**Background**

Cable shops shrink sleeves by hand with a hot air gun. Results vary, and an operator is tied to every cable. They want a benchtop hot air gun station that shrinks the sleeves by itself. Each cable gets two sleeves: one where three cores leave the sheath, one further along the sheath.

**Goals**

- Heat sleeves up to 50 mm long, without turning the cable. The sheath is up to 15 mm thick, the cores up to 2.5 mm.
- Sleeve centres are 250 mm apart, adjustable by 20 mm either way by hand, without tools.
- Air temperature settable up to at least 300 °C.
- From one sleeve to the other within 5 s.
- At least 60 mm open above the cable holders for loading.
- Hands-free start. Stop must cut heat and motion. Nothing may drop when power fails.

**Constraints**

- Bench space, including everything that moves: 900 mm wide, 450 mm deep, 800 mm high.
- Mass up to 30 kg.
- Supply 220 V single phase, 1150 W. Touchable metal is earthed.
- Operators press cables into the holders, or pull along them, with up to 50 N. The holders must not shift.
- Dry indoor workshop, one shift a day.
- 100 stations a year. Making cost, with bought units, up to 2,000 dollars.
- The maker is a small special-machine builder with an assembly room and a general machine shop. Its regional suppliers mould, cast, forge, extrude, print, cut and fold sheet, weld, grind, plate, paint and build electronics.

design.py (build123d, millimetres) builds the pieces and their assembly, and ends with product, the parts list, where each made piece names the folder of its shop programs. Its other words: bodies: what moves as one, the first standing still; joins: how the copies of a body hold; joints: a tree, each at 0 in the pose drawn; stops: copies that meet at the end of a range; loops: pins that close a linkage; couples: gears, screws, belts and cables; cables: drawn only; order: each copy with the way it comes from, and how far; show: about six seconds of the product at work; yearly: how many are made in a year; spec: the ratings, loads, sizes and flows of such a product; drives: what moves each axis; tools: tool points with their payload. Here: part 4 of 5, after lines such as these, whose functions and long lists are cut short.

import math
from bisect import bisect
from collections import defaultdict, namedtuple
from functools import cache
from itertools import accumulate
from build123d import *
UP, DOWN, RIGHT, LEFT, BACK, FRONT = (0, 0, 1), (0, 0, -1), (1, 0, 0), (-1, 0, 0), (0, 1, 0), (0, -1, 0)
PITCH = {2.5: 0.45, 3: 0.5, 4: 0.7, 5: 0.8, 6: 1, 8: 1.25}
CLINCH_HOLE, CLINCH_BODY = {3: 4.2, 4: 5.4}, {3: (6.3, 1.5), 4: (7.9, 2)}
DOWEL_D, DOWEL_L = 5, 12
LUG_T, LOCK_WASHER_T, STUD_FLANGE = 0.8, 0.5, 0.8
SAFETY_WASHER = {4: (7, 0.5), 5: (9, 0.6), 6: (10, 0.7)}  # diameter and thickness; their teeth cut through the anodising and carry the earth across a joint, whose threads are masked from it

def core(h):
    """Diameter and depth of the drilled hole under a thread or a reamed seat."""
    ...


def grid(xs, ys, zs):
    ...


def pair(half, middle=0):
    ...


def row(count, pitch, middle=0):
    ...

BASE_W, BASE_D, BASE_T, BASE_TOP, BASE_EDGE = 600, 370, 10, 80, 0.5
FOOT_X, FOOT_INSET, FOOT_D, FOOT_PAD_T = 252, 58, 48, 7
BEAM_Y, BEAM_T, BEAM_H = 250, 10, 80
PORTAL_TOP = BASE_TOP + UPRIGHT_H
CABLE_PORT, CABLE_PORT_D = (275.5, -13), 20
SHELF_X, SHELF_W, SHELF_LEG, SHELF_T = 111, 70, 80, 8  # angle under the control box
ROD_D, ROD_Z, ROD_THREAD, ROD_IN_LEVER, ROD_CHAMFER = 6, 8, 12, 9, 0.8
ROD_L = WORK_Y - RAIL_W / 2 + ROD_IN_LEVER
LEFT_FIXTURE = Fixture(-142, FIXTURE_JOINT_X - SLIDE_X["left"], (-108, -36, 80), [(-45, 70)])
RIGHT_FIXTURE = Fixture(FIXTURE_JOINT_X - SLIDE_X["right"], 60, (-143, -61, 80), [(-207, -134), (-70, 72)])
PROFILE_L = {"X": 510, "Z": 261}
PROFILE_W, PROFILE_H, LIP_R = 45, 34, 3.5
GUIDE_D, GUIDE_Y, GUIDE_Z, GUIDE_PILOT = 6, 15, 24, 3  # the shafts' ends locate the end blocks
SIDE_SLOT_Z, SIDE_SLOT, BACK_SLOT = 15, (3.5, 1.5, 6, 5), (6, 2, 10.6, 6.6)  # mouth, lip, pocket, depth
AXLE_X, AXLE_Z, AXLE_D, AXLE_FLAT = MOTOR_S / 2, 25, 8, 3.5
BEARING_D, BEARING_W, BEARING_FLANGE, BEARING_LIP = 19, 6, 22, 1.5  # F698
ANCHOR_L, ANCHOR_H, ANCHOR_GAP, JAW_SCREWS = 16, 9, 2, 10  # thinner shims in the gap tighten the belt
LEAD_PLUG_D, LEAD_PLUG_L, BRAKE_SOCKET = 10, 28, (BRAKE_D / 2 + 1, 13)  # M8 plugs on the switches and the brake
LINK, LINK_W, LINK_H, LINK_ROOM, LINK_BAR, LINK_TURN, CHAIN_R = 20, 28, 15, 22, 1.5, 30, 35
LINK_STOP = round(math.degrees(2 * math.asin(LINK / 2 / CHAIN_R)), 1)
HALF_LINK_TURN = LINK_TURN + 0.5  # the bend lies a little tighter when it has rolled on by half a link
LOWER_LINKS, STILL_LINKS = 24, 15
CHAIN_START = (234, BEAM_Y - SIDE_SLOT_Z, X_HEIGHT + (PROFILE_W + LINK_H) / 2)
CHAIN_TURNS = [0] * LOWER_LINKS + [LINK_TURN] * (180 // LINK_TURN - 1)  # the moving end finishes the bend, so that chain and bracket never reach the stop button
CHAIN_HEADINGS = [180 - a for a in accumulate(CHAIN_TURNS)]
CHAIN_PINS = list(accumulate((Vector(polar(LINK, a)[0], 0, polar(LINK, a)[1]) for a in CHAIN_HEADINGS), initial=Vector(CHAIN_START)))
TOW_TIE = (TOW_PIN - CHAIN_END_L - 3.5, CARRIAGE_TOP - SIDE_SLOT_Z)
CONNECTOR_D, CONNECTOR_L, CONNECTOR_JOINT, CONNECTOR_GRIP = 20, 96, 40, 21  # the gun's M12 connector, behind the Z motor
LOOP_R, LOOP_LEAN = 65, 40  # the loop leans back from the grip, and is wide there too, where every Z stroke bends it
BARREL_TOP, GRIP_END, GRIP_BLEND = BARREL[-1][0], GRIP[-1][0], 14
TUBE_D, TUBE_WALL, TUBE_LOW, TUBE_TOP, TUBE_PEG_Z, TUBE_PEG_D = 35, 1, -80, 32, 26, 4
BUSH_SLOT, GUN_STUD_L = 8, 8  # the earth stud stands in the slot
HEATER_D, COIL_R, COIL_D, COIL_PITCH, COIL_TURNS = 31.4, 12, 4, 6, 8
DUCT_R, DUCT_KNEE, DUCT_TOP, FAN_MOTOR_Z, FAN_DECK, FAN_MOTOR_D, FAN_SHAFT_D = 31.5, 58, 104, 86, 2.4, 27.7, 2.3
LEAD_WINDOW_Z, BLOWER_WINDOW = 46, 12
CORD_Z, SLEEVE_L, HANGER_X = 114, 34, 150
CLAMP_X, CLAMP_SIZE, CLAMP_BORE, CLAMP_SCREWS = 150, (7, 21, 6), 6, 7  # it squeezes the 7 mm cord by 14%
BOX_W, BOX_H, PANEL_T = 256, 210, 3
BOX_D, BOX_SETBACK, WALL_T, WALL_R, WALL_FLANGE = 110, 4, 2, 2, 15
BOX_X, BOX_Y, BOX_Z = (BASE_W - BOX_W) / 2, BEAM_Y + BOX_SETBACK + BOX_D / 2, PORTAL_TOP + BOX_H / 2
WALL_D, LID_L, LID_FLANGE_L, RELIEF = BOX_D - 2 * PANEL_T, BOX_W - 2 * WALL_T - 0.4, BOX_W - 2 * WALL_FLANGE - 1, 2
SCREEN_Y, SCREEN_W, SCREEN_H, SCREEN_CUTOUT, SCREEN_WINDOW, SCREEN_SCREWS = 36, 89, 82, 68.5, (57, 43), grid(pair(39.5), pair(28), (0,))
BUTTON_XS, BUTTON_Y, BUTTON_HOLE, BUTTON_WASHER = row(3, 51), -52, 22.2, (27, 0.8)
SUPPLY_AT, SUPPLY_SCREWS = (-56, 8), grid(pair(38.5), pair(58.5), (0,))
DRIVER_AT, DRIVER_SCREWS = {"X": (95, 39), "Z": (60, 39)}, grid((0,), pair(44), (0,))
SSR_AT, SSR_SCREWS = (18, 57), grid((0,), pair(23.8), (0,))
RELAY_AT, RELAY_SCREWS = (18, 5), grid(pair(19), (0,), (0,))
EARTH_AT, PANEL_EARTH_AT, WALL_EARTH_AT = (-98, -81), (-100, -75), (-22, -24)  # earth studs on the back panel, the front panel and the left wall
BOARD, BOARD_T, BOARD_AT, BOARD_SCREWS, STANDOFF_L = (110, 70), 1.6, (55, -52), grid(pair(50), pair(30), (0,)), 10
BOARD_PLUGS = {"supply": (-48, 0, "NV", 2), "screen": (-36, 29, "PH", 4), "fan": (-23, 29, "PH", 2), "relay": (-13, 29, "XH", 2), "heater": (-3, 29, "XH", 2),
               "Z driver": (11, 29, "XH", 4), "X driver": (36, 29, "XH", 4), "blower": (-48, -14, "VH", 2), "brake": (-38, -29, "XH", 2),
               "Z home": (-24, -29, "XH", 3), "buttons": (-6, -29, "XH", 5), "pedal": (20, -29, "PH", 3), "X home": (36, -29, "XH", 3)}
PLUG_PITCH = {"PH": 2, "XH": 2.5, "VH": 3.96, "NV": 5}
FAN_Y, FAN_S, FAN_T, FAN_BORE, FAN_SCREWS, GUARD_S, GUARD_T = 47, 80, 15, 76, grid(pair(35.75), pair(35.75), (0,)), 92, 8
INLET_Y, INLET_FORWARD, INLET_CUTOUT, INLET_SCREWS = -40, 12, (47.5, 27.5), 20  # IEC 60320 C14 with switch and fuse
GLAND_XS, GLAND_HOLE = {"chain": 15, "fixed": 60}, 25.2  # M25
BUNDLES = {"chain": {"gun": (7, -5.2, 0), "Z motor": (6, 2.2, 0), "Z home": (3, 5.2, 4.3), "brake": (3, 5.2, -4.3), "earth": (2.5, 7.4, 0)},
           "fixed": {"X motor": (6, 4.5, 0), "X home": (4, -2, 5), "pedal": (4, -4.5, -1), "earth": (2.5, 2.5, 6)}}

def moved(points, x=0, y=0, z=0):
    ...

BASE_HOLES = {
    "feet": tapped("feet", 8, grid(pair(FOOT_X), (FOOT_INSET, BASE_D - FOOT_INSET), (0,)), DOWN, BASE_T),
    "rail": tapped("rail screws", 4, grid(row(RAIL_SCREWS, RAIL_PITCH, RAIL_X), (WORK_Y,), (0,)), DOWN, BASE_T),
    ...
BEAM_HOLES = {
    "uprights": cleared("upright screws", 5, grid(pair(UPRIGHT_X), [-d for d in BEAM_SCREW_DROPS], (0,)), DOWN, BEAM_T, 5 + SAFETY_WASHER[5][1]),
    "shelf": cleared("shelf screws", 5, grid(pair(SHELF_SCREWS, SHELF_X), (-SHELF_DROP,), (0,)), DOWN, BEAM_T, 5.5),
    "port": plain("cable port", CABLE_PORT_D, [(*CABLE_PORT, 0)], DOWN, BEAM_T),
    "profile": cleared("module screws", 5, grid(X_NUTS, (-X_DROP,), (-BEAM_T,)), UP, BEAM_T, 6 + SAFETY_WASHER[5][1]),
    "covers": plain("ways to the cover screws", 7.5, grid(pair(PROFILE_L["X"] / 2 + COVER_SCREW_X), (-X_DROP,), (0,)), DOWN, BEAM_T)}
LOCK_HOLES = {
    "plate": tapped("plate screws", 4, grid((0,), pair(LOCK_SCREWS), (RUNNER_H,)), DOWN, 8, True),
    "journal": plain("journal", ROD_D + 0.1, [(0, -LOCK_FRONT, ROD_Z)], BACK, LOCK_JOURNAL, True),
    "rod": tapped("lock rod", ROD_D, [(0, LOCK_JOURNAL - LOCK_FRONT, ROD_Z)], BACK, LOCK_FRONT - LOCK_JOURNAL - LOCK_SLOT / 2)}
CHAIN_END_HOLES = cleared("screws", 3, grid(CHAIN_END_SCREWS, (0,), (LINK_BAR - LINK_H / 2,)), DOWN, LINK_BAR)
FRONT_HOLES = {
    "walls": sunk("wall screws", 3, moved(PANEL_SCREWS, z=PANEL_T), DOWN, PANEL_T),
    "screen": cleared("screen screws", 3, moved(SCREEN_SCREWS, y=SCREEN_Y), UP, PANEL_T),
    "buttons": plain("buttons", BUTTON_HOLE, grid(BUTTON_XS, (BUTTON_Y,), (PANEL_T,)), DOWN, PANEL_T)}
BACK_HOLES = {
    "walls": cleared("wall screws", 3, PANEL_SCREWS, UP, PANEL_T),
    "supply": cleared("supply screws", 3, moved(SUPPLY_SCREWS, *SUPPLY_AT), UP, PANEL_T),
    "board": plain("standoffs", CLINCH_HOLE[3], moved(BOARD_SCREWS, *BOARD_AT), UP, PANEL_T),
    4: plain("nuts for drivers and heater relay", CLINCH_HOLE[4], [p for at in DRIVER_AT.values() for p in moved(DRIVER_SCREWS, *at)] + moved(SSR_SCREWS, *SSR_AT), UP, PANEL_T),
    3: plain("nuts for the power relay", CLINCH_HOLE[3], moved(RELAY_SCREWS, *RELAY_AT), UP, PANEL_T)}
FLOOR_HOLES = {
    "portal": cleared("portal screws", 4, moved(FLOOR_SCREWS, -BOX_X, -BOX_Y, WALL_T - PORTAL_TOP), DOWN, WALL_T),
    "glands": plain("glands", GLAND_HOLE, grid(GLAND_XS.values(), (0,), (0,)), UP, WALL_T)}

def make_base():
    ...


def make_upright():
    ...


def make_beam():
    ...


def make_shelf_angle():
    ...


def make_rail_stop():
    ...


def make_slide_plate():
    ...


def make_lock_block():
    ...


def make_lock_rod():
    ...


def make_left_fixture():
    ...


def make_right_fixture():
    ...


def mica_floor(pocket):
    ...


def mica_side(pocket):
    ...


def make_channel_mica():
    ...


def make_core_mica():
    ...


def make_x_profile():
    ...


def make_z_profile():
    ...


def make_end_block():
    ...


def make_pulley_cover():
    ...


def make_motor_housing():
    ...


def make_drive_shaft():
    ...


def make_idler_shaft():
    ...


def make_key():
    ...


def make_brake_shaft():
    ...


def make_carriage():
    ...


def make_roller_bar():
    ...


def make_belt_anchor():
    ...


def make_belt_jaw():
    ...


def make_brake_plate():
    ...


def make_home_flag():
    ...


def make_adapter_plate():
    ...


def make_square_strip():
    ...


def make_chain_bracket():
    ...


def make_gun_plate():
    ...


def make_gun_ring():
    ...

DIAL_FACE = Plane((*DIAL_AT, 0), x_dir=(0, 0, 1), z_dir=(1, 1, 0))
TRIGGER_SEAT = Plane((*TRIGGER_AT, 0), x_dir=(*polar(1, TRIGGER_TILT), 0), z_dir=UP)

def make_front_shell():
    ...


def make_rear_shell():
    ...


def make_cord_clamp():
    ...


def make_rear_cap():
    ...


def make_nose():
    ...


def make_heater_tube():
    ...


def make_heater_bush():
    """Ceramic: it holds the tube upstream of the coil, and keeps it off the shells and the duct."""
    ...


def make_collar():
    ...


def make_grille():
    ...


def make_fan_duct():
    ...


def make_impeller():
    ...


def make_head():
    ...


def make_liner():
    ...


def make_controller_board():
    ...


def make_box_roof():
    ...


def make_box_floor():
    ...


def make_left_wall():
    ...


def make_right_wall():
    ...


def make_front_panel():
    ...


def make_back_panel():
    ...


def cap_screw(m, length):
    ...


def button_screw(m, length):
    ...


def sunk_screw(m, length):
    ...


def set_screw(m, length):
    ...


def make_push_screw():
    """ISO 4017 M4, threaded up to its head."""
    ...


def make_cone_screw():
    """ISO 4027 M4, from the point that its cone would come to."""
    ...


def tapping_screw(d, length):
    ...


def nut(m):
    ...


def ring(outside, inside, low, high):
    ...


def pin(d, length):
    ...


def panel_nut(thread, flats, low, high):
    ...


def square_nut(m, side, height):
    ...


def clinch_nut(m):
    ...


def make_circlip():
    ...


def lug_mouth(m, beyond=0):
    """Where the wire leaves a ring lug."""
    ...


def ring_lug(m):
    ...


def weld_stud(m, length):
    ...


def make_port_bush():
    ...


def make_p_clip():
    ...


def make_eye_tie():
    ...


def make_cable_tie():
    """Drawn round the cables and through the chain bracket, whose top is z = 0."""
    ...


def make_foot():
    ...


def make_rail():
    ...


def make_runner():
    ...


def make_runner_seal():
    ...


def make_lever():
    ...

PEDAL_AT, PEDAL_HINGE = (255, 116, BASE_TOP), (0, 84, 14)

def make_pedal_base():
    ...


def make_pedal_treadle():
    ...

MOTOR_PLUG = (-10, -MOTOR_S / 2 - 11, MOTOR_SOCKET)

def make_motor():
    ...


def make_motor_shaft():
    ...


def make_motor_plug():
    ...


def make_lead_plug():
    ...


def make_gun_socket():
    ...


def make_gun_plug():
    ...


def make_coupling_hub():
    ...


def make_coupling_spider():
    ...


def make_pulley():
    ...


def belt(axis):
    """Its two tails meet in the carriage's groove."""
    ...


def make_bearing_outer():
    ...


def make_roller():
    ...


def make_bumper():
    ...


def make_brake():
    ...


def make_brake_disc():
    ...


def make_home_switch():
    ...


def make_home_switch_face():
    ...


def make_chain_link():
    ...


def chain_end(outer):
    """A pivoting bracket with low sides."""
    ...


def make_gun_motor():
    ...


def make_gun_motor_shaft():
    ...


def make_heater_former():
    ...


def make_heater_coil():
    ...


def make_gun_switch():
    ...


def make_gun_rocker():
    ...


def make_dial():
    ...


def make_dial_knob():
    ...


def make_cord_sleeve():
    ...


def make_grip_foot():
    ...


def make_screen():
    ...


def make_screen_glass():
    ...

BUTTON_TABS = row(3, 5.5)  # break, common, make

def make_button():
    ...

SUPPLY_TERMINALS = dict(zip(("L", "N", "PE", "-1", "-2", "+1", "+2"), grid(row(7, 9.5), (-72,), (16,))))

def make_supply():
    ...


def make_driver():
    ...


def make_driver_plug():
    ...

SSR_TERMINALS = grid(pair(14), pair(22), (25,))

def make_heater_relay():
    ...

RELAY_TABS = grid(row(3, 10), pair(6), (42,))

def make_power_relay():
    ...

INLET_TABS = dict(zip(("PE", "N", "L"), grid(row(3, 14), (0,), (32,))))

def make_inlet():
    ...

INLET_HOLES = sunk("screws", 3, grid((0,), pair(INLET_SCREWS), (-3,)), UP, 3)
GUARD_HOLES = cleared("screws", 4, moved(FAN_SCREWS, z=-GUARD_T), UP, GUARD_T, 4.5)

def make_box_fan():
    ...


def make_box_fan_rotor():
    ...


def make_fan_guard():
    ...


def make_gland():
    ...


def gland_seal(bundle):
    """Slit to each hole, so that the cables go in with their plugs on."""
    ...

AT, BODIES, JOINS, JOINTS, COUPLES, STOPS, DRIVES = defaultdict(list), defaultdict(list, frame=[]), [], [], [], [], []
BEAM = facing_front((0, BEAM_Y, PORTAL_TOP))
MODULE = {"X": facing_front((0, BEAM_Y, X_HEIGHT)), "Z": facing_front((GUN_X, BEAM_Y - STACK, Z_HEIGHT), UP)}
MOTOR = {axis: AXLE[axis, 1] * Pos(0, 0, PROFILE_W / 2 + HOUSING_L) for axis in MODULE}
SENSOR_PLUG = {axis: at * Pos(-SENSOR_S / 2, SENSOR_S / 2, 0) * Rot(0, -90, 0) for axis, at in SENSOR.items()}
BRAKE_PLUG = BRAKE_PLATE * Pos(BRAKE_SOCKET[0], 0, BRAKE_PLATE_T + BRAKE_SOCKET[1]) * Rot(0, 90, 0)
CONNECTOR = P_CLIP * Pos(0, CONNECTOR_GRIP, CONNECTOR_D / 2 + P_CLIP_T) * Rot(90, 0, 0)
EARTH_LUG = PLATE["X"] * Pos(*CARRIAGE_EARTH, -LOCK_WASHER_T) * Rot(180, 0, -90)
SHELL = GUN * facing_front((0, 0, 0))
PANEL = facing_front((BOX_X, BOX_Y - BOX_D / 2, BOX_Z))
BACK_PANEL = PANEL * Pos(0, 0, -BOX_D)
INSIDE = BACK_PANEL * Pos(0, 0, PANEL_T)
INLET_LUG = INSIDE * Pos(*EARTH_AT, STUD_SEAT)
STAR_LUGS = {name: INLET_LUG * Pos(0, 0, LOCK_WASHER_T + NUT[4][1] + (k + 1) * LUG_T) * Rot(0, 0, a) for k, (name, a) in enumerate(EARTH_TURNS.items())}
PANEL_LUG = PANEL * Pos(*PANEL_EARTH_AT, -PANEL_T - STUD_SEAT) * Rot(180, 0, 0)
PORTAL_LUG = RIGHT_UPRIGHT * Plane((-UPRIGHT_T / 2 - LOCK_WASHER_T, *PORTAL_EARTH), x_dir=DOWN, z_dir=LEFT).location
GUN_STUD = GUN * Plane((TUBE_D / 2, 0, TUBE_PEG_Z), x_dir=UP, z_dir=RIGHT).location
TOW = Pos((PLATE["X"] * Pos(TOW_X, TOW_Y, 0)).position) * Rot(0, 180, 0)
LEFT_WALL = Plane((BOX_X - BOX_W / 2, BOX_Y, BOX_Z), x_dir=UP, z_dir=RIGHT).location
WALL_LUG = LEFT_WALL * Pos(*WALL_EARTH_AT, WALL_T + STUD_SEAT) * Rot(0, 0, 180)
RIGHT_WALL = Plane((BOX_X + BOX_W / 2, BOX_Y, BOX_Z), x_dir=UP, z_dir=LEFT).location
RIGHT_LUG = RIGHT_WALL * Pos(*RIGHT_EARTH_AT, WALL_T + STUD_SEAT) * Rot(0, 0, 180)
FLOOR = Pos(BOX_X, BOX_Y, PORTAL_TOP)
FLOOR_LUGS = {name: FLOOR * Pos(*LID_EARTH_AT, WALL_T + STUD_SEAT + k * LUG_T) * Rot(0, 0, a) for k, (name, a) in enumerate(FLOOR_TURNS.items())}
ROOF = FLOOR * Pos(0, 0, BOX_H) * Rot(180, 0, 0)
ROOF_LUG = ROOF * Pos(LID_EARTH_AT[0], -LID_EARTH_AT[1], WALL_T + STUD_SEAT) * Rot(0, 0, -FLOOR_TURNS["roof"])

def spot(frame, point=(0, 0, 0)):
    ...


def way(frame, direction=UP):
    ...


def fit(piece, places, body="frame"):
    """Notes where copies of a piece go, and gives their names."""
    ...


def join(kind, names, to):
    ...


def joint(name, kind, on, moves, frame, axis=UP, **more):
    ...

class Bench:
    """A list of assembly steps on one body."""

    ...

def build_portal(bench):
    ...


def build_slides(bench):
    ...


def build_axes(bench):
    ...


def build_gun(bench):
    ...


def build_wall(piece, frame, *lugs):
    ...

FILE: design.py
def build_back_panel():
    bench = Bench()
    panel = bench.put("Back panel", BACK_PANEL, FRONT, 20)
    bench.earth_sheet("Back panel", INLET_LUG, stud="Main earth stud")
    join("press", bench.put("Standoff", [BACK_PANEL * Pos(*p) for p in BACK_HOLES["board"].at], BACK, 20), panel)
    for m in CLINCH_HOLE:
        join("press", bench.screw(f"Clinch nut M{m}", BACK_PANEL, BACK_HOLES[m]), panel)
    bench.drive("Supply", [INSIDE * Pos(*SUPPLY_AT)])
    bench.screw("Button screw M3x5", BACK_PANEL, BACK_HOLES["supply"])  # no screw may enter the supply by more than 2 mm
    units = [(("Driver", "Driver plug"), at, DRIVER_SCREWS, "Cap screw M4x10") for at in DRIVER_AT.values()]
    units += [(("Heater relay",), SSR_AT, SSR_SCREWS, "Cap screw M4x10"), (("Power relay",), RELAY_AT, RELAY_SCREWS, "Button screw M3x8")]
    for pieces, at, screws, screw in units:
        bench.bring([name for piece in pieces for name in fit(piece, INSIDE * Pos(*at))], FRONT, 80)
        bench.drive(screw, [INSIDE * Pos(*p) for p in moved(screws, *at, 3)], 80)
    board = BACK_PANEL * Pos(*BOARD_AT, STANDOFF_L)
    bench.drive("Controller board", [board], 80)
    bench.drive("Button screw M3x6", [board * Pos(*p) for p in moved(BOARD_SCREWS, z=BOARD_T)], 80)
    return bench


def build_front_panel():
    bench, frame = Bench(), PANEL * Pos(0, 0, -PANEL_T)
    bench.put("Front panel", frame, FRONT, 20)
    bench.earth_sheet("Front panel", PANEL_LUG)
    screen = bench.bring(fit("Screen", PANEL * Pos(0, SCREEN_Y)) + fit("Screen glass", PANEL * Pos(0, SCREEN_Y)), FRONT, 50)
    join("glue", screen[1:], screen)  # bonded by the screen's maker
    bench.screw("Button screw M3x6", frame, FRONT_HOLES["screen"])
    for name, x in zip(("start button", "stop button", "power button"), BUTTON_XS):
        seat, piece = PANEL * Pos(x, BUTTON_Y), "Latching button" if name == "power button" else "Button"
        bench.bring(fit(piece, seat) + fit(f"{piece} cap", seat * Pos(0, 0, -2), name), FRONT, 50)
        bench.put("Button washer", seat * Pos(0, 0, -PANEL_T - BUTTON_WASHER[1]), BACK, 50)  # its teeth cut through the paint and earth the button
        bench.put(f"{piece} nut", seat * Pos(0, 0, -BUTTON_WASHER[1]), BACK, 50)
        joint(name, "slide", "frame", name, seat, DOWN, range=[0, 3])
    return bench

def build_box(bench):
    bench.put("Shelf angle", Pos(SHELF_X, BEAM_Y + BEAM_T, PORTAL_TOP) * Rot(-90, 0, 0), BACK, 30)
    bench.screw("Cap screw M5x12", BEAM, BEAM_HOLES["shelf"])
    floor = build_wall("Box floor", FLOOR, *FLOOR_LUGS.values())
    glands = [FLOOR * Pos(*p) for p in FLOOR_HOLES["glands"].at]
    for name, seat in zip(GLAND_XS, glands):
        floor.bring(fit("Gland", seat) + fit(f"{name.title()} gland seal", seat), DOWN, 30)
    floor.drive("Gland nut", glands)
    bench.mount("box floor", floor, UP, 50)
    bench.screw("Button screw M4x10", FLOOR, FLOOR_HOLES["portal"])
    left, fan, inlet = build_wall("Left wall", LEFT_WALL, WALL_LUG), LEFT_WALL * Pos(FAN_Y, 0, 0), LEFT_WALL * Pos(INLET_Y, INLET_FORWARD, 0)
    left.bring(fit("Box fan", fan * Pos(0, 0, WALL_T)) + fit("Box fan rotor", fan * Pos(0, 0, WALL_T), "box fan"), RIGHT, 30)
    joint("box fan", "hinge", "frame", "box fan", fan * Pos(0, 0, WALL_T + FAN_T / 2))
    left.put("Fan guard", fan, LEFT, 30)
    left.screw("Cap screw M4x25", fan, GUARD_HOLES)
    for piece, z in (("Lock washer M4", 0), ("Nut M4", LOCK_WASHER_T)):
        left.drive(piece, [fan * Pos(*p) for p in moved(FAN_SCREWS, z=WALL_T + FAN_T + z)])
    left.put("Inlet", inlet, LEFT, 50)
    left.screw("Sunk screw M3x8", inlet, INLET_HOLES)
    left.drive("Nut M3", [inlet * Pos(0, y, WALL_T) for y in pair(INLET_SCREWS)])
    bench.mount("back panel", build_back_panel(), BACK, 100)
    bench.earth(*STAR_LUGS.values())
    bench.mount("left wall", left, LEFT, 60)
    bench.mount("right wall", build_wall("Right wall", RIGHT_WALL, RIGHT_LUG), RIGHT, 40)
    bench.mount("box roof", build_wall("Box roof", ROOF, ROOF_LUG), UP, 40)
    bench.screw("Button screw M3x8", BACK_PANEL, BACK_HOLES["walls"])
    bench.mount("front panel", build_front_panel(), FRONT, 60)
    bench.screw("Sunk screw M3x8", PANEL * Pos(0, 0, -PANEL_T), FRONT_HOLES["walls"])


LINK_BODIES = ["frame" if k < STILL_LINKS else f"link {k + 1}" for k in range(len(CHAIN_TURNS))]
LINK_FRAMES = [Pos(*p) * Rot(0, -a, 0) for p, a in zip(CHAIN_PINS, CHAIN_HEADINGS)]


def build_chain(bench):
    bench.put("Chain fixed end", Pos(*CHAIN_START), UP, 30)
    bench.screw("Button screw M3x6", Pos(*CHAIN_START), CHAIN_END_HOLES)
    for k, (body, frame, turn) in enumerate(zip(LINK_BODIES, LINK_FRAMES, CHAIN_TURNS)):
        bench.steps.append({"put": fit("Chain link", frame, body), "in_place": "opened"})
        if body != "frame":
            joint(body, "hinge", LINK_BODIES[k - 1], body, frame, BACK, range=[-turn - (k > STILL_LINKS), LINK_STOP - turn], limp=True)
    bench.body = "X carriage"
    bench.steps.append({"put": fit("Chain moving end", Pos(*CHAIN_PINS[-1]), bench.body), "in_place": "opened"})
    bench.screw("Button screw M3x5", Pos(*CHAIN_PINS[-1]), CHAIN_END_HOLES)  # with thread locker
    tie = fit("Cable tie", Pos(*spot(TOW, TOW_TIE)), bench.body)
    bench.steps.append({"put": tie, "in_place": "tied"})
    join("tie", tie, ["Chain bracket-1"])
    bench.body = "frame"


def lay_pedal(bench):
    pedal = bench.bring(fit("Pedal base", Pos(*PEDAL_AT)) + fit("Pedal treadle", Pos(*PEDAL_AT), "pedal"), UP, 60)
    join("rests", pedal[:1], ["Base-1"])
    joint("pedal", "hinge", "frame", "pedal", Pos(*PEDAL_AT) * Pos(*PEDAL_HINGE), RIGHT, range=[0, 4])


LINE = Bench()
for stage in (build_portal, build_slides, build_axes, build_gun, build_box, build_chain, lay_pedal):
    stage(LINE)


# ---------------------------------------------------------------- cables
def path(body, corners, r=100):
    """Points and directions along a line of corners, each rounded to r or as far as its legs allow."""
    spots = [Vector(*p) for p in corners]
    legs = [b - a for a, b in zip(spots, spots[1:])]
    ways = [leg.normalized() for leg in legs]
    reach = [0, *(math.tan(math.radians(a.get_angle(b) / 2)) + 1e-9 for a, b in zip(ways, ways[1:])), 0]
    marks = [(spots[0], ways[0])]
    for k in range(1, len(legs)):
        cut = reach[k] * min(r, legs[k - 1].length / (reach[k - 1] + reach[k]), legs[k].length / (reach[k] + reach[k + 1]))
        marks += [(spots[k] - ways[k - 1] * cut, ways[k - 1]), (spots[k] + ways[k] * cut, ways[k])]
    marks.append((spots[-1], ways[-1]))
    apart = [a for a, b in zip(marks, marks[1:]) if (a[0] - b[0]).length > 0.2] + marks[-1:]
    return [[body, [round(v, 2) for v in p], [round(v, 4) for v in w]] for p, w in apart]


def cable(d, colour, *paths):
    return {"d": d, "finish": f"{colour} rubber", "through": [mark for part in paths for mark in part]}


def in_box(*corners):
    return [spot(INSIDE, p) for p in corners]


def in_gun(*corners):
    return [spot(SHELL, p) for p in corners]


def above(p, level):
    return p[0], p[1], level


def poles(plugs, name, at, z):
    x, y, series, count = plugs[name]
    return grid(row(count, PLUG_PITCH[series], x + at[0]), (y + at[1],), (z,))


def from_lug(lug):
    """The mouth of a lug in the box, and the corner where its wire turns."""
    return [tuple(spot(INSIDE.inverse() * lug, lug_mouth(4, beyond))) for beyond in (0, 8)]


PAD_Z = STANDOFF_L - PANEL_T + BOARD_T
PLUG = {name: (x + BOARD_AT[0], y + BOARD_AT[1], PAD_Z) for name, (x, y, *_) in BOARD_PLUGS.items()}
DRIVER_POLES = {axis: dict(zip(("signals", "motor", "-", "+"), moved(grid((6,), (-17.5, 10, 22.5, 27.5), (66,)), *at))) for axis, at in DRIVER_AT.items()}
CORD_IN_BOX, CORD_IN_GUN = (-14, -73, WALL_D / 2), (CLAMP_X - 6, CORD_Z, 0)
LIVE, NEUTRAL, EARTH, PLUS, MINUS, SIGNAL = "#7a4a2a", "#2f62b5", "#6aa832", "#b02a22", "black", "#9a9da0"


def box_wires():
    """Single wires in the box."""
    supply, inlet = dict(zip(SUPPLY_TERMINALS, moved(SUPPLY_TERMINALS.values(), *SUPPLY_AT))), {name: (z - BOX_W / 2, INLET_Y + x, WALL_D / 2 + INLET_FORWARD) for name, (x, _, z) in INLET_TABS.items()}
    pad = {name: poles(BOARD_PLUGS, name, BOARD_AT, PAD_Z) for name in BOARD_PLUGS}
    mains_in, mains_out, drives_in, drives_out, *coil = moved(RELAY_TABS, *RELAY_AT)
    load_in, gate_plus, load_out, gate_minus = moved(SSR_TERMINALS, *SSR_AT)
    start, stop, power = (moved(grid(BUTTON_TABS, (BUTTON_Y,), (WALL_D + PANEL_T - 37,)), x) for x in BUTTON_XS)
    star, floor = ({name: from_lug(lug) for name, lug in lugs.items()} for lugs in (STAR_LUGS, FLOOR_LUGS))
    on_inlet, on_panel, on_wall, on_right, on_roof = map(from_lug, (INLET_LUG, PANEL_LUG, WALL_LUG, RIGHT_LUG, ROOF_LUG))
    hub = (WALL_T + FAN_T - BOX_W / 2, FAN_Y, WALL_D / 2)

    def wire(d, colour, *corners):
        return cable(d, colour, path("frame", in_box(*corners), 3.3 * d))

    def hop(d, colour, a, b, level, *via):
        return wire(d, colour, a, *[above(p, level) for p in (a, *via, b)], b)

    def out_of(name, level, second=False):
        """A wire leaves the supply's terminal sideways, and then rises; a second one lies on the screw's head."""
        x, y, z = supply[name]
        (y0, y1), z = ((y, y - 9), z + 1.2) if second else ((y - 3.2, y - 12), z - 0.7)
        return [(x, y0, z), (x, y1, z), (x, y1, level)]

    def core(y, z=0):
        """A core of the gun's cord, from the end of the sheath."""
        return moved([CORD_IN_BOX, moved([CORD_IN_BOX], -9)[0]], 0, y, z)

    return [
        wire(2.4, LIVE, *out_of("L", 38), (supply["L"][0], *inlet["L"][1:]), inlet["L"]),
        wire(2.4, NEUTRAL, *out_of("N", 44), (supply["N"][0], *inlet["N"][1:]), inlet["N"]),
        wire(2.4, EARTH, inlet["PE"], (-75, *inlet["PE"][1:]), (-75, EARTH_AT[1], 54), (-75, *on_inlet[0][1:]), on_inlet[0]),
        wire(2.4, EARTH, *out_of("PE", 55), (supply["PE"][0], inlet["PE"][1], 70), above(inlet["PE"], 66)),
        wire(2.4, LIVE, above(inlet["L"], 66), (-20, inlet["L"][1], 66), above(mains_in, 52), mains_in),
        wire(2.4, EARTH, *star["panel"], above(star["panel"][1], 40), (-88, -80, 48), (-112, -76, 74), above(on_panel[1], 78), *on_panel[::-1]),
        wire(2.4, EARTH, *star["wall"], (on_wall[1][0], star["wall"][1][1], on_wall[1][2]), on_wall[0]),
        wire(2.4, EARTH, *star["floor"], above(star["floor"][1], 36), (-96, -90, 36), (-92, floor["star"][0][1], floor["star"][0][2]), floor["star"][0]),
        wire(2.4, EARTH, floor["wall"][0], (on_right[0][0], floor["wall"][0][1], on_right[0][2]), on_right[0]),
        wire(2.4, EARTH, floor["roof"][0], *[(112, end[0][1], 92) for end in (floor["roof"], on_roof)], on_roof[0]),
        wire(2.4, MINUS, *out_of("PE", 34, True), *out_of("-2", 34, True)[::-1]),
        hop(2.4, LIVE, mains_out, load_in, 51),
        wire(2.4, LIVE, *core(2.3), (-23, -48, 46), (-14, -10, 36), (-14, 21, 35), (22, 21, 35), above(load_out, 35), load_out),
        wire(2.4, NEUTRAL, *core(0, 2.3), (-44, -60, 58), (-50, inlet["N"][1], 66), above(inlet["N"], 66)),
        wire(2.4, EARTH, *core(-2.3), (-45, -86, 27), above(star["gun"][1], 27), *star["gun"][::-1]),
        *[wire(1.5, colour, *core(y, -2.3), (-23, y - 73, level), above(a, level), a) for colour, a, y, level in zip((PLUS, MINUS), pad["blower"], pair(0.8), (34, 37))],
        *[wire(1.8, colour, *out_of(name, level), above(a, level), a) for colour, name, a, level in zip((PLUS, MINUS), ("+1", "-1"), pad["supply"], (29, 40))],
        wire(2.4, PLUS, *out_of("+2", 34), (-30, -30, 36), (0, -14, 56), above(drives_in, 56), drives_in),
        *[hop(2.4, PLUS, (drives_out[0], drives_out[1] + y, drives_out[2]), DRIVER_POLES[axis]["+"], level, *via) for axis, y, level, via in (("Z", 1.2, 75, []), ("X", -1.2, 75, [(40, 32), (82, 36)]))],
        wire(2.4, MINUS, *out_of("-2", 46), (-20, -40, 54), (-10, -12, 84), (42, -8, 84), (46, 50, 84), above(DRIVER_POLES["Z"]["-"], 84), DRIVER_POLES["Z"]["-"]),
        hop(2.4, MINUS, *moved([DRIVER_POLES["Z"]["-"]], 2.4), DRIVER_POLES["X"]["-"], 79),
        *[hop(1.5, colour, a, b, level) for colour, a, b, level in zip((PLUS, MINUS), pad["relay"], coil, (48, 51))],
        *[wire(1.5, colour, a, above(a, level), (41.5, -12, level), (41.5, 60, level), above(b, level), b) for colour, a, b, level in zip((PLUS, MINUS), pad["heater"], (gate_plus, gate_minus), (32, 36))],
        *[wire(1.5, colour, a, above(a, level), (20, -12, level), (-20, -10, level + 4), (-95, hub[1], level + 11), (*hub[:2], level + 11)) for colour, a, level in zip((PLUS, MINUS), pad["fan"], (40, 43))],
        hop(4, SIGNAL, PLUG["screen"], (0, SCREEN_Y - 26, WALL_D + PANEL_T - 33), 61),
        *[hop(4, SIGNAL, PLUG[f"{axis} driver"], DRIVER_POLES[axis]["signals"], 80) for axis in DRIVER_AT],
        *[hop(1.5, SIGNAL, a, b, level, *via) for a, b, level, via in zip(pad["buttons"], (*start[1:], stop[0], power[2]), (59, 61, 63, 62), ([(30, -58)], [(32, -56)], [], []))],
        hop(1.5, PLUS, power[1], stop[1], 65)]


def gun_wires():
    """Live runs through switch and dial to the heater alone; the blower has two cores of its own."""
    tab_out, tab_in = (spot(TRIGGER_SEAT.location, (x, 24, 0)) for x in pair(5))
    dial, flank, window = spot(DIAL_FACE.location, (0, 0, -11)), DUCT_R + 2.5, LEAD_WINDOW_Z
    stud = spot(SHELL.inverse() * GUN_STUD, (1.5, 0, GUN_STUD_L - 1))

    def wire(d, colour, *corners):
        return cable(d, colour, path("Z carriage", in_gun(*corners), 3.3 * d))

    def to_dial(z):
        return [(flank, 111, z), (14, 109, z), (dial[0] - 7, dial[1] - 7, z), above(dial, z)]

    def to_blower(s):
        z = BLOWER_WINDOW + 0.7 * s
        return [*moved([CORD_IN_GUN], 0, 2 * s, 2), (134, CORD_Z - 4 + s, z - 2), (85, 100, z - 2), (72, 96, z - 2), (60, 90, z - 2), (flank + 1, 84, z - 1), (flank - 2, 56, z - 1), (25, window, z), (12, window, z)]

    return [
        wire(1.8, LIVE, *moved([CORD_IN_GUN], y=-2), (138, CORD_Z - 2, 0), (128, 92, 0), (96, 92, 0), (82, 97, 0), tab_in),
        wire(1.8, LIVE, above(tab_out, 1), (flank, tab_out[1], 1), *to_dial(1)),
        wire(1.8, LIVE, *to_dial(-1)[::-1], (flank, window + 1.5, -1), (7.5, window + 1.5, -2), (7.5, -4, -2)),
        wire(1.8, NEUTRAL, CORD_IN_GUN, (85, CORD_Z, 2), (44, 104, 4), (flank + 1, 80, 4), (flank, window + 1.5, 1), (6, window + 1.5, 1), (-2, 38, 9), (-2, -6, 9)),
        wire(1.8, EARTH, above(CORD_IN_GUN, -2), (85, CORD_Z, -2), (44, 104, -4), (flank + 1, 80, -5), (flank - 1, 54, -7), (25, 45, -7), (stud[0], 36, 0), stud),
        wire(1.2, PLUS, *to_blower(-1), (6, window, 9), (1.4, window, 9)),
        wire(1.2, MINUS, *to_blower(1), (-9, window, 12), (-9, window, -9), (-1.4, window, -9))]


def through_chain(name, in_the_box, beyond, detour=None):
    """From the box, behind the beam, through its port and along the chain."""
    d, u, v = BUNDLES["chain"][name]
    (x, y, z), port, gland, behind = CHAIN_START, CABLE_PORT[0] - u, BOX_X + GLAND_XS["chain"] + u, BEAM_Y + 35 + v
    corners = [*in_box(*in_the_box[:-1]), (gland, BOX_Y + v, BOX_Z + in_the_box[-1]), (gland, BOX_Y + v, 416 + u), (port, behind, 416 + u), (port, behind, z + v)]
    corners += [*(detour or [(port, y + u, z + v)]), (x, y + u, z + v)]
    links = [[body, spot(frame, (LINK / 2, u, -v)), way(frame, RIGHT)] for body, frame in zip(LINK_BODIES, LINK_FRAMES)]
    return cable(d, MINUS, path("frame", corners, 3.2 * d), links, path("X carriage", [(CHAIN_PINS[-1].X + LINK / 2, y + u, CHAIN_PINS[-1].Z - v), *beyond], 5 * d))


def from_gland(name, in_the_box, *corners):
    """From the box to a part of the frame."""
    d, u, v = BUNDLES["fixed"][name]
    x, y = BOX_X + GLAND_XS["fixed"] + u, BOX_Y + v
    return cable(d, MINUS, path("frame", [*in_box(*in_the_box[:-1]), (x, y, BOX_Z + in_the_box[-1]), (x, y, 445)], 3.3 * d), path("frame", [(x, y, 444), (x, y, 405), *corners], 40))


def cord_loop():
    """Only the plug and the grip's sleeve hold the gun's cord. Both point right, and between them it hangs in one free U that takes the Z stroke."""
    sleeve = SHELL * Pos(GRIP_END + SLEEVE_L, CORD_Z) * Rot(-LOOP_LEAN, 0, 0)
    bend = [sleeve * Pos(0, LOOP_R) * Rot(0, 0, a) * Pos(0, -LOOP_R) for a in (90, 60, 30, 0)]
    return [["X carriage", spot(CONNECTOR, (0, 0, CONNECTOR_L)), way(CONNECTOR)], *[["Z carriage", spot(at), way(at, LEFT)] for at in bend]]


def loose_cables():
    z_plug, x_plug = (spot(MOTOR[axis], MOTOR_PLUG) for axis in "ZX")
    z_home, x_home, brake = (spot(at, (0, 0, LEAD_PLUG_L)) for at in (SENSOR_PLUG["Z"], SENSOR_PLUG["X"], BRAKE_PLUG))
    lug, slot = spot(EARTH_LUG, lug_mouth(4)), spot(MODULE["X"], (0, SIDE_SLOT[3] - (PROFILE_W + BUNDLES["fixed"]["X home"][0]) / 2, SIDE_SLOT_Z))[1:]
    hank = [(262, 260, 385), (249, 238, 215), (222, 238, 175), (235, 238, 132), (272, 238, 134), (283, 238, 192), (250, 243, 222), (206, 243, 240), (202, 243, 205), (238, 247, 200),
            (275, 248, 236), (247, 251, 260), (236, 252, 200), (234, 250, 142), (266, 246, 142), (270, 234, 195), (245, 230, 222), (188, 222, 202), (188, 252, 198), (250, 256, 222), (272, 256, 170)]

    def on_board(name, level, turn):
        return [PLUG[name], above(PLUG[name], level), turn]

    def on_driver(axis, *via):
        return [DRIVER_POLES[axis]["motor"], *[above(p, 92) for p in (DRIVER_POLES[axis]["motor"], *via)], -76]

    return [
        through_chain("gun", [CORD_IN_BOX, CORD_IN_BOX[1]], [(-210, 229.8, 541.6), spot(CONNECTOR, (0, 0, -13)), spot(CONNECTOR)]),
        cable(BUNDLES["chain"]["gun"][0], MINUS, cord_loop(), [["Z carriage", spot(SHELL, CORD_IN_GUN), way(SHELL, LEFT)]]),
        cable(9, "#c9cdd0", cord_loop()),  # spiral wrap on the gun's cord
        through_chain("Z motor", on_driver("Z", (56, 0), (28, -20), (26, -50)),
                      [(-196, 237.2, 541.6), (-196, 210, 572), (-240, 211, 557), (-294, 210, 556), (-294, 210, 514), (-256, 210, 514), (-246, 204, 548), (-205, 204, 563),
                       (-165, 235, 563), (z_plug[0], 232, z_plug[2]), z_plug]),
        through_chain("Z home", on_board("Z home", 26, -66),
                      [(-190, 240.2, 537.3), (-190, 224, 520), (-230, 216, 520), (-278, 216, 528), (-280, 216, 548), (-258, 200, 546), (-238, 188, 538), (-228, 180, 520), (-229, z_home[1], 469), (*z_home[:2], 469), z_home],
                      detour=[(CABLE_PORT[0] - 4, 236, 471), (283, 224, 480), (270, 226, 495), (243, 240, 471.3)]),
        through_chain("brake", on_board("brake", 26, -58),
                      [(-206, 240.2, 545.9), (-206, 226, 562), (-245, 216, 556), (-286, 216, 551), (-284, 216, 519), (-246, 189, 526), (-238, 189, 500), (-262, 195, 491), (-276, 195, 478),
                       (-268, 195, 448), (-222, 186, 425), (-220, 186, 350), (*brake[:2], 318), brake]),
        through_chain("earth", [*from_lug(STAR_LUGS["carriage"]), (-87, -99, 42), (-50, -93, 64), (0, -88, 68), (22.4, -82, 68), -82],
                      [(-160, 242.4, 541.6), (-146, 232, 556), (-146, 214, 572), (-146, 197.5, 570), (-146, 197.5, 552), (-140, 189, 538), (-114, 187, 500), (-114, 207, 500), (*lug[:2], 501), lug]),
        from_gland("earth", [*from_lug(STAR_LUGS["portal"]), (-114, -95, 34), (-20, -95, 34), (10, -95, 26), (62.5, -95, 26), (62.5, -78, 28), -78], *[spot(PORTAL_LUG, lug_mouth(4, beyond)) for beyond in (11, 0)]),
        from_gland("X motor", on_driver("X", (101, -10), (85, -50)), (278, 322, 375), (x_plug[0], 322, x_plug[2]), x_plug),
        from_gland("X home", on_board("X home", 49, -71), (255, 290, 385), (258, 240, 388), (230, 236, 386), (209, 235, 398), (194, *slot), (-176, *slot), (-196, *x_home[1:]), x_home),  # pressed in behind the lips of the profile's lower slot
        from_gland("pedal", on_board("pedal", 34, -60), (250, 300, 378), *hank, (240, 262, 82), (150, 262, 82), (105, 322, 83), (82, 296, 82), (135, 246, 82), (225, 246, 82), (PEDAL_AT[0], 246, 88), (PEDAL_AT[0], PEDAL_AT[1] + 104, BASE_TOP + 8))]


CABLES = loose_cables() + box_wires() + gun_wires()


# ---------------------------------------------------------------- the work cycle
def at_x(x):
    """The X axis at x, with the bend of the cable chain rolled on by half as much; two links find their own angles."""
    middle = LOWER_LINKS + 90 / LINK_TURN - x / (2 * LINK)
    turn = HALF_LINK_TURN if middle % 1 else LINK_TURN
    bent = [min(max(90 + turn * (k - middle), 0), 180) for k in range(len(CHAIN_PINS))]
    return {"X": x, **{LINK_BODIES[k]: bent[k + 1] - bent[k] - CHAIN_TURNS[k] for k in range(STILL_LINKS, len(CHAIN_TURNS)) if k not in (LOWER_LINKS - 1, LOWER_LINKS + 2)}}


def cycle():
    """Sweeps the left sleeve, lifts, crosses to the right pocket, sweeps there and returns, with the fan running."""
    stations = range(2 * LINK, 241, LINK)
    steps = [(at_x(20), 0.5), ({"Z": 80}, 0.8), *[(at_x(x), 0.1) for x in stations], ({"Z": 0}, 0.8), (at_x(220), 0.5), ({"Z": 50}, 0.5)]
    steps += [*[(at_x(x - 2 * LINK), 0.1) for x in reversed(stations)], ({"Z": 0}, 0.5)]
    clock = accumulate(seconds for _, seconds in steps)
    return [{"move": {**move, "impeller": round(900 * t)}, "seconds": seconds, "steady": "X" in move} for (move, seconds), t in zip(steps, clock)]


# ---------------------------------------------------------------- materials and bought units
ALUMINIUM, BLACK_ANODISED, GUN_BLUE, BOX_GREY = "aluminium 6061-T6", "black anodised", "#2a4a8f plastic", "#c6ced8 paint"
FOOT = "levelling foot M8 x 50, steel base 48, rubber pad, 200 kg"
RAIL = "profile rail and two carriages 15, low, 540 long, 7.8 kN"
PEDAL = "foot switch, momentary, 5 A 250 V, 60 x 96"
BEARING = "flanged ball bearing F698-2Z, 8 x 19 x 6"
COUPLING = "jaw coupling 25 x 30, bores 8 and 8, 5 N m"
STEPPER = "NEMA stepper motor 23, 57 x 82, D shaft 8, 2 N m, 3 A, with keyed plug"
SWITCH = "inductive proximity sensor 18 x 18 x 34, 4 mm, NPN, 24 V, with M8 plug"
BRAKE = "spring-applied brake 0.5 N m, 24 V, bore 6, 46 x 25, with M8 plug"
CHAIN = f"cable chain, inside 12 x 22, pitch 20, R{CHAIN_R}, 29 links with end brackets"
HOT_AIR_GUN = "hot air gun for machine use, heating element 220 V 1000 W with heat dial, thermostat and thermal fuse, blower motor 24 V 10 W on its own cores"
GUN_CONNECTOR = "circular connector M12 K, 4 + PE, 630 V 12 A, cable socket and plug"
SCREEN = "touch panel 2.8 inch, 24 V 3 W, serial at 5 V TTL levels"
BUTTON = "panel push button 22 mm, momentary, flush, stainless, changeover contact, 5 A"
LATCHING_BUTTON = "panel push button 22 mm, latching, flush, stainless, changeover contact, 5 A"
DRIVER = "stepper driver, two phases, 9 to 42 V, 4 A, with terminal plug"
BOX_FAN = "axial fan 80 x 80 x 15, 24 V 2 W"
GLAND = "cable gland M25 x 1.5 with slit multi-hole seal, nylon, IP68"


def made(folder, material, finish, **more):
    return {"folder": folder, "material": material, "finish": finish, **more}


def bought(unit, material, finish, grams, **more):
    return {"bought": unit, "material": material, "finish": finish, "grams": grams, **more}


def thread(male, d, start, end, pitch=None):
    return {"male": male, "d": d, "pitch": pitch or PITCH[d], "from": list(start), "to": list(end)}


def female(h):
    return [thread(False, h.d, p, Vector(p) + Vector(h.along) * h.depth) for p in h.at]


if __name__ == "__main__":
    assembly = Compound(children=[
        *[at * make_base() for at in AT["Base"]],  # Base
        *[at * make_upright() for at in AT["Upright"]],  # Upright
        *[at * make_beam() for at in AT["Beam"]],  # Beam
        *[at * make_shelf_angle() for at in AT["Shelf angle"]],  # Shelf angle
        *[at * make_rail_stop() for at in AT["Rail stop"]],  # Rail stop
        *[at * make_slide_plate() for at in AT["Slide plate"]],  # Slide plate
        *[at * make_lock_block() for at in AT["Lock block"]],  # Lock block
        *[at * make_lock_rod() for at in AT["Lock rod"]],  # Lock rod
        *[at * make_left_fixture() for at in AT["Left fixture"]],  # Left fixture
        *[at * make_right_fixture() for at in AT["Right fixture"]],  # Right fixture
        *[at * make_x_profile() for at in AT["X profile"]],  # X profile
        *[at * make_z_profile() for at in AT["Z profile"]],  # Z profile
        *[at * make_end_block() for at in AT["End block"]],  # End block
        *[at * make_pulley_cover() for at in AT["Pulley cover"]],  # Pulley cover
        *[at * make_motor_housing() for at in AT["Motor housing"]],  # Motor housing
        *[at * make_drive_shaft() for at in AT["Drive shaft"]],  # Drive shaft
        *[at * make_idler_shaft() for at in AT["Idler shaft"]],  # Idler shaft
        *[at * make_brake_shaft() for at in AT["Brake shaft"]],  # Brake shaft
        *[at * make_carriage() for at in AT["Carriage"]],  # Carriage
        *[at * make_roller_bar() for at in AT["Roller bar"]],  # Roller bar
        *[at * make_belt_anchor() for at in AT["Belt anchor"]],  # Belt anchor
        *[at * make_belt_jaw() for at in AT["Belt jaw"]],  # Belt jaw
        *[at * make_brake_plate() for at in AT["Brake plate"]],  # Brake plate
        *[at * make_home_flag() for at in AT["Home flag"]],  # Home flag
        *[at * make_adapter_plate() for at in AT["Adapter plate"]],  # Adapter plate
        *[at * make_square_strip() for at in AT["Square strip"]],  # Square strip
        *[at * make_chain_bracket() for at in AT["Chain bracket"]],  # Chain bracket
        *[at * make_gun_plate() for at in AT["Gun plate"]],  # Gun plate
        *[at * make_gun_ring() for at in AT["Gun ring"]],  # Gun ring
        *[at * make_head() for at in AT["Head"]],  # Head
        *[at * make_liner() for at in AT["Liner"]],  # Liner
        *[at * make_controller_board() for at in AT["Controller board"]],  # Controller board
        *[at * make_box_roof() for at in AT["Box roof"]],  # Box roof
        *[at * make_box_floor() for at in AT["Box floor"]],  # Box floor
        *[at * make_left_wall() for at in AT["Left wall"]],  # Left wall
        *[at * make_right_wall() for at in AT["Right wall"]],  # Right wall
        *[at * make_front_panel() for at in AT["Front panel"]],  # Front panel
        *[at * make_back_panel() for at in AT["Back panel"]],  # Back panel
        *[at * make_foot() for at in AT["Foot"]],  # Foot
        *[at * pin(FOOT_D, FOOT_PAD_T) for at in AT["Foot pad"]],  # Foot pad
        *[at * make_rail() for at in AT["Rail"]],  # Rail
        *[at * make_runner() for at in AT["Runner"]],  # Runner
        *[at * make_runner_seal() for at in AT["Runner seal"]],  # Runner seal
        *[at * make_lever() for at in AT["Lever"]],  # Lever
        *[at * mica_floor(LEFT_FIXTURE.pocket) for at in AT["Left floor mica"]],  # Left floor mica
        *[at * mica_floor(RIGHT_FIXTURE.pocket) for at in AT["Right floor mica"]],  # Right floor mica
        *[at * mica_side(LEFT_FIXTURE.pocket) for at in AT["Left side mica"]],  # Left side mica
        *[at * mica_side(RIGHT_FIXTURE.pocket) for at in AT["Right side mica"]],  # Right side mica
        *[at * make_channel_mica() for at in AT["Channel mica"]],  # Channel mica
        *[at * make_core_mica() for at in AT["Core mica"]],  # Core mica

        *[at * make_pedal_base() for at in AT["Pedal base"]],  # Pedal base
        *[at * make_pedal_treadle() for at in AT["Pedal treadle"]],  # Pedal treadle
        *[at * pin(GUIDE_D, PROFILE_L["X"] + 2 * GUIDE_PILOT) for at in AT["X guide shaft"]],  # X guide shaft
        *[at * pin(GUIDE_D, PROFILE_L["Z"] + 2 * GUIDE_PILOT) for at in AT["Z guide shaft"]],  # Z guide shaft
        *[at * make_roller() for at in AT["Roller"]],  # Roller
        *[at * make_pulley() for at in AT["Pulley"]],  # Pulley
        *[at * make_bearing_outer() for at in AT["Bearing outer ring"]],  # Bearing outer ring
        *[at * ring(11.5, AXLE_D, -BEARING_W, 0) for at in AT["Bearing inner ring"]],  # Bearing inner ring
        *[at * make_circlip() for at in AT["Circlip"]],  # Circlip
        *[at * belt("X") for at in AT["X belt"]],  # X belt
        *[at * belt("Z") for at in AT["Z belt"]],  # Z belt
        *[at * ring(6, 3.1, 0, ANCHOR_GAP) for at in AT["Tension shim"]],  # Tension shim
        *[at * make_bumper() for at in AT["Bumper"]],  # Bumper
        *[at * make_coupling_hub() for at in AT["Coupling hub"]],  # Coupling hub
        *[at * make_coupling_spider() for at in AT["Coupling spider"]],  # Coupling spider
        *[at * make_motor() for at in AT["Motor"]],  # Motor
        *[at * make_motor_shaft() for at in AT["Motor shaft"]],  # Motor shaft
        *[at * make_motor_plug() for at in AT["Motor plug"]],  # Motor plug
        *[at * make_home_switch() for at in AT["Home switch"]],  # Home switch
        *[at * make_home_switch_face() for at in AT["Home switch face"]],  # Home switch face
        *[at * make_lead_plug() for at in AT["Home switch plug"]],  # Home switch plug
        *[at * make_brake() for at in AT["Brake"]],  # Brake
        *[at * make_lead_plug() for at in AT["Brake plug"]],  # Brake plug
        *[at * make_key() for at in AT["Key"]],  # Key
        *[at * make_brake_disc() for at in AT["Brake disc"]],  # Brake disc
        *[at * make_chain_link() for at in AT["Chain link"]],  # Chain link
        *[at * chain_end(True) for at in AT["Chain fixed end"]],  # Chain fixed end
        *[at * chain_end(False) for at in AT["Chain moving end"]],  # Chain moving end
        *[at * make_heater_coil() for at in AT["Heater coil"]],  # Heater coil
        *[at * make_front_shell() for at in AT["Front shell"]],  # Front shell
        *[at * make_rear_shell() for at in AT["Rear shell"]],  # Rear shell
        *[at * make_rear_cap() for at in AT["Rear cap"]],  # Rear cap
        *[at * make_cord_clamp() for at in AT["Cord clamp"]],  # Cord clamp
        *[at * make_heater_tube() for at in AT["Heater tube"]],  # Heater tube
        *[at * make_heater_bush() for at in AT["Heater bush"]],  # Heater bush
        *[at * pin(TUBE_PEG_D, 8) for at in AT["Peg"]],  # Peg
        *[at * weld_stud(3, GUN_STUD_L) for at in AT["Gun earth stud"]],  # Gun earth stud
        *[at * make_collar() for at in AT["Collar"]],  # Collar
        *[at * make_grille() for at in AT["Grille"]],  # Grille
        *[at * make_fan_duct() for at in AT["Fan duct"]],  # Fan duct
        *[at * make_impeller() for at in AT["Impeller"]],  # Impeller
        *[at * ring(TUBE_D - 2 * TUBE_WALL - 0.4, HEATER_D + 0.1, TUBE_LOW, TUBE_TOP) for at in AT["Mica sleeve"]],  # Mica sleeve
        *[at * make_heater_former() for at in AT["Heater former"]],  # Heater former
        *[at * make_gun_motor() for at in AT["Gun motor"]],  # Gun motor
        *[at * make_gun_motor_shaft() for at in AT["Gun motor shaft"]],  # Gun motor shaft
        *[at * button_screw(2.5, 5) for at in AT["Button screw M2.5x5"]],  # Button screw M2.5x5
        *[at * tapping_screw(2.9, 13) for at in AT["Tapping screw 2.9x13"]],  # Tapping screw 2.9x13
        *[at * make_gun_switch() for at in AT["Gun switch"]],  # Gun switch
        *[at * make_gun_rocker() for at in AT["Gun rocker"]],  # Gun rocker
        *[at * make_dial() for at in AT["Dial"]],  # Dial
        *[at * make_dial_knob() for at in AT["Dial knob"]],  # Dial knob
        *[at * make_cord_sleeve() for at in AT["Cord sleeve"]],  # Cord sleeve
        *[at * make_grip_foot() for at in AT["Grip foot"]],  # Grip foot
        *[at * make_nose() for at in AT["Nose"]],  # Nose
        *[at * make_gun_socket() for at in AT["Gun socket"]],  # Gun socket
        *[at * make_gun_plug() for at in AT["Gun plug"]],  # Gun plug
        *[at * make_p_clip() for at in AT["Connector clip"]],  # Connector clip
        *[at * make_screen() for at in AT["Screen"]],  # Screen
        *[at * make_screen_glass() for at in AT["Screen glass"]],  # Screen glass
        *[at * make_button() for at in AT["Button"]],  # Button
        *[at * pin(17, 4.5) for at in AT["Button cap"]],  # Button cap
        *[at * panel_nut(22, 25, -PANEL_T - 3, -PANEL_T) for at in AT["Button nut"]],  # Button nut
        *[at * make_button() for at in AT["Latching button"]],  # Latching button
        *[at * pin(17, 4.5) for at in AT["Latching button cap"]],  # Latching button cap
        *[at * panel_nut(22, 25, -PANEL_T - 3, -PANEL_T) for at in AT["Latching button nut"]],  # Latching button nut
        *[at * make_supply() for at in AT["Supply"]],  # Supply
        *[at * make_driver() for at in AT["Driver"]],  # Driver
        *[at * make_driver_plug() for at in AT["Driver plug"]],  # Driver plug
        *[at * make_heater_relay() for at in AT["Heater relay"]],  # Heater relay
        *[at * make_power_relay() for at in AT["Power relay"]],  # Power relay
        *[at * make_inlet() for at in AT["Inlet"]],  # Inlet
        *[at * make_box_fan() for at in AT["Box fan"]],  # Box fan
        *[at * make_box_fan_rotor() for at in AT["Box fan rotor"]],  # Box fan rotor
        *[at * make_fan_guard() for at in AT["Fan guard"]],  # Fan guard
        *[at * make_gland() for at in AT["Gland"]],  # Gland
        *[at * panel_nut(25, 32, WALL_T, WALL_T + 6) for at in AT["Gland nut"]],  # Gland nut
        *[at * gland_seal("chain") for at in AT["Chain gland seal"]],  # Chain gland seal
        *[at * gland_seal("fixed") for at in AT["Fixed gland seal"]],  # Fixed gland seal
        *[at * ring_lug(4) for at in AT["Earth lug M4"]],  # Earth lug M4
        *[at * ring(8, 4.3, 0, LOCK_WASHER_T) for at in AT["Lock washer M4"]],  # Lock washer M4
        *[at * ring(6, 3.2, 0, LOCK_WASHER_T) for at in AT["Lock washer M3"]],  # Lock washer M3
        *[at * ring(BUTTON_WASHER[0], 22.3, 0, BUTTON_WASHER[1]) for at in AT["Button washer"]],  # Button washer
        *[at * ring(SAFETY_WASHER[4][0], 4.3, 0, SAFETY_WASHER[4][1]) for at in AT["Safety washer M4"]],  # Safety washer M4
        *[at * ring(SAFETY_WASHER[5][0], 5.3, 0, SAFETY_WASHER[5][1]) for at in AT["Safety washer M5"]],  # Safety washer M5
        *[at * ring(SAFETY_WASHER[6][0], 6.4, 0, SAFETY_WASHER[6][1]) for at in AT["Safety washer M6"]],  # Safety washer M6
        *[at * weld_stud(4, 10) for at in AT["Panel earth stud"]],  # Panel earth stud
        *[at * weld_stud(4, 20) for at in AT["Main earth stud"]],  # Main earth stud
        *[at * make_port_bush() for at in AT["Port bush"]],  # Port bush
        *[at * make_eye_tie() for at in AT["Eye tie"]],  # Eye tie
        *[at * make_cable_tie() for at in AT["Cable tie"]],  # Cable tie
        *[at * square_nut(5, 10, 4) for at in AT["Slot nut M5"]],  # Slot nut M5
        *[at * square_nut(3, 5.5, 1.8) for at in AT["Square nut M3"]],  # Square nut M3
        *[at * pin(DOWEL_D, DOWEL_L) for at in AT["Dowel"]],  # Dowel
        *[at * button_screw(4, 16) for at in AT["Earth stud"]],  # Earth stud
        *[at * button_screw(4, 20) for at in AT["Long earth stud"]],  # Long earth stud
        *[at * ring(10, 5.3, 0, 1) for at in AT["Washer M5"]],  # Washer M5
        *[at * ring(16, 8.4, 0, 1.6) for at in AT["Washer M8"]],  # Washer M8
        *[at * clinch_nut(3) for at in AT["Clinch nut M3"]],  # Clinch nut M3
        *[at * clinch_nut(4) for at in AT["Clinch nut M4"]],  # Clinch nut M4
        *[at * ring(CLINCH_HOLE[3], 3, 0, STANDOFF_L) for at in AT["Standoff"]],  # Standoff
        *[at * nut(3) for at in AT["Nut M3"]],  # Nut M3
        *[at * nut(4) for at in AT["Nut M4"]],  # Nut M4
        *[at * nut(8) for at in AT["Nut M8"]],  # Nut M8
        *[at * button_screw(3, 5) for at in AT["Button screw M3x5"]],  # Button screw M3x5
        *[at * button_screw(3, 6) for at in AT["Button screw M3x6"]],  # Button screw M3x6
        *[at * button_screw(3, 8) for at in AT["Button screw M3x8"]],  # Button screw M3x8
        *[at * button_screw(3, 12) for at in AT["Button screw M3x12"]],  # Button screw M3x12
        *[at * button_screw(3, 30) for at in AT["Button screw M3x30"]],  # Button screw M3x30
        *[at * button_screw(4, 8) for at in AT["Button screw M4x8"]],  # Button screw M4x8
        *[at * button_screw(4, 10) for at in AT["Button screw M4x10"]],  # Button screw M4x10
        *[at * button_screw(5, 16) for at in AT["Button screw M5x16"]],  # Button screw M5x16
        *[at * cap_screw(3, 12) for at in AT["Cap screw M3x12"]],  # Cap screw M3x12
        *[at * cap_screw(3, 20) for at in AT["Cap screw M3x20"]],  # Cap screw M3x20
        *[at * cap_screw(3, 22) for at in AT["Cap screw M3x22"]],  # Cap screw M3x22
        *[at * cap_screw(4, 10) for at in AT["Cap screw M4x10"]],  # Cap screw M4x10
        *[at * cap_screw(4, 12) for at in AT["Cap screw M4x12"]],  # Cap screw M4x12
        *[at * cap_screw(4, 16) for at in AT["Cap screw M4x16"]],  # Cap screw M4x16
        *[at * cap_screw(4, 25) for at in AT["Cap screw M4x25"]],  # Cap screw M4x25
        *[at * cap_screw(4, 40) for at in AT["Cap screw M4x40"]],  # Cap screw M4x40
        *[at * cap_screw(5, 10) for at in AT["Cap screw M5x10"]],  # Cap screw M5x10
        *[at * cap_screw(5, 12) for at in AT["Cap screw M5x12"]],  # Cap screw M5x12
        *[at * cap_screw(5, 16) for at in AT["Cap screw M5x16"]],  # Cap screw M5x16
        *[at * cap_screw(5, 20) for at in AT["Cap screw M5x20"]],  # Cap screw M5x20
        *[at * cap_screw(5, 50) for at in AT["Cap screw M5x50"]],  # Cap screw M5x50
        *[at * cap_screw(6, 25) for at in AT["Cap screw M6x25"]],  # Cap screw M6x25
        *[at * make_push_screw() for at in AT["Hex screw M4x35"]],  # Hex screw M4x35
        *[at * set_screw(4, 6) for at in AT["Set screw M4x6"]],  # Set screw M4x6
        *[at * make_cone_screw() for at in AT["Cone screw M4x12"]],  # Cone screw M4x12
        *[at * sunk_screw(3, 8) for at in AT["Sunk screw M3x8"]],  # Sunk screw M3x8
        *[at * sunk_screw(4, 12) for at in AT["Sunk screw M4x12"]],  # Sunk screw M4x12
    ])

product = {
    "name": "Benchtop cartesian hot air gun station",
    "yearly": 100,
    "pieces": {
        "Base": made("base", ALUMINIUM, "aluminium", threads=female(BASE_HOLES["feet"])),
        "Upright": made("upright", ALUMINIUM, "aluminium"),
        "Beam": made("beam", ALUMINIUM, "aluminium"),
        "Shelf angle": made("shelf_angle", "aluminium 6063-T6", "aluminium"),
        "Rail stop": made("rail_stop", ALUMINIUM, BLACK_ANODISED),
        "Slide plate": made("slide_plate", ALUMINIUM, "aluminium"),
        "Lock block": made("lock_block", ALUMINIUM, BLACK_ANODISED, threads=female(LOCK_HOLES["rod"])),
        "Lock rod": made("lock_rod", "alloy steel 42CrMo4", "zinc steel", threads=[thread(True, ROD_D, (0, 0, 0), (0, 0, ROD_THREAD)), thread(True, ROD_D, (0, 0, ROD_L), (0, 0, ROD_L - ROD_IN_LEVER - 2))]),  # bar as sold, quenched and tempered
        "Left fixture": made("left_fixture", "phenolic laminate", "#a85c30 plastic"),
        "Right fixture": made("right_fixture", "phenolic laminate", "#b86c40 plastic"),
        "X profile": made("x_profile", "aluminium 6063-T6", "aluminium"),
        "Z profile": made("z_profile", "aluminium 6063-T6", "aluminium"),
        "End block": made("end_block", ALUMINIUM, BLACK_ANODISED),
        "Pulley cover": made("pulley_cover", "PA12", "black plastic"),
        "Motor housing": made("motor_housing", ALUMINIUM, BLACK_ANODISED),
        "Drive shaft": made("drive_shaft", "hardened shaft steel", "steel"),
        "Idler shaft": made("idler_shaft", "hardened shaft steel", "steel"),
        "Brake shaft": made("brake_shaft", "hardened shaft steel", "steel"),
        "Carriage": made("carriage", ALUMINIUM, BLACK_ANODISED),
        "Roller bar": made("roller_bar", ALUMINIUM, BLACK_ANODISED),
        "Belt anchor": made("belt_anchor", ALUMINIUM, BLACK_ANODISED),
        "Belt jaw": made("belt_jaw", ALUMINIUM, BLACK_ANODISED),
        "Brake plate": made("brake_plate", "mild steel S235", "blackened steel"),
        "Home flag": made("home_flag", "steel DC01", "zinc steel"),
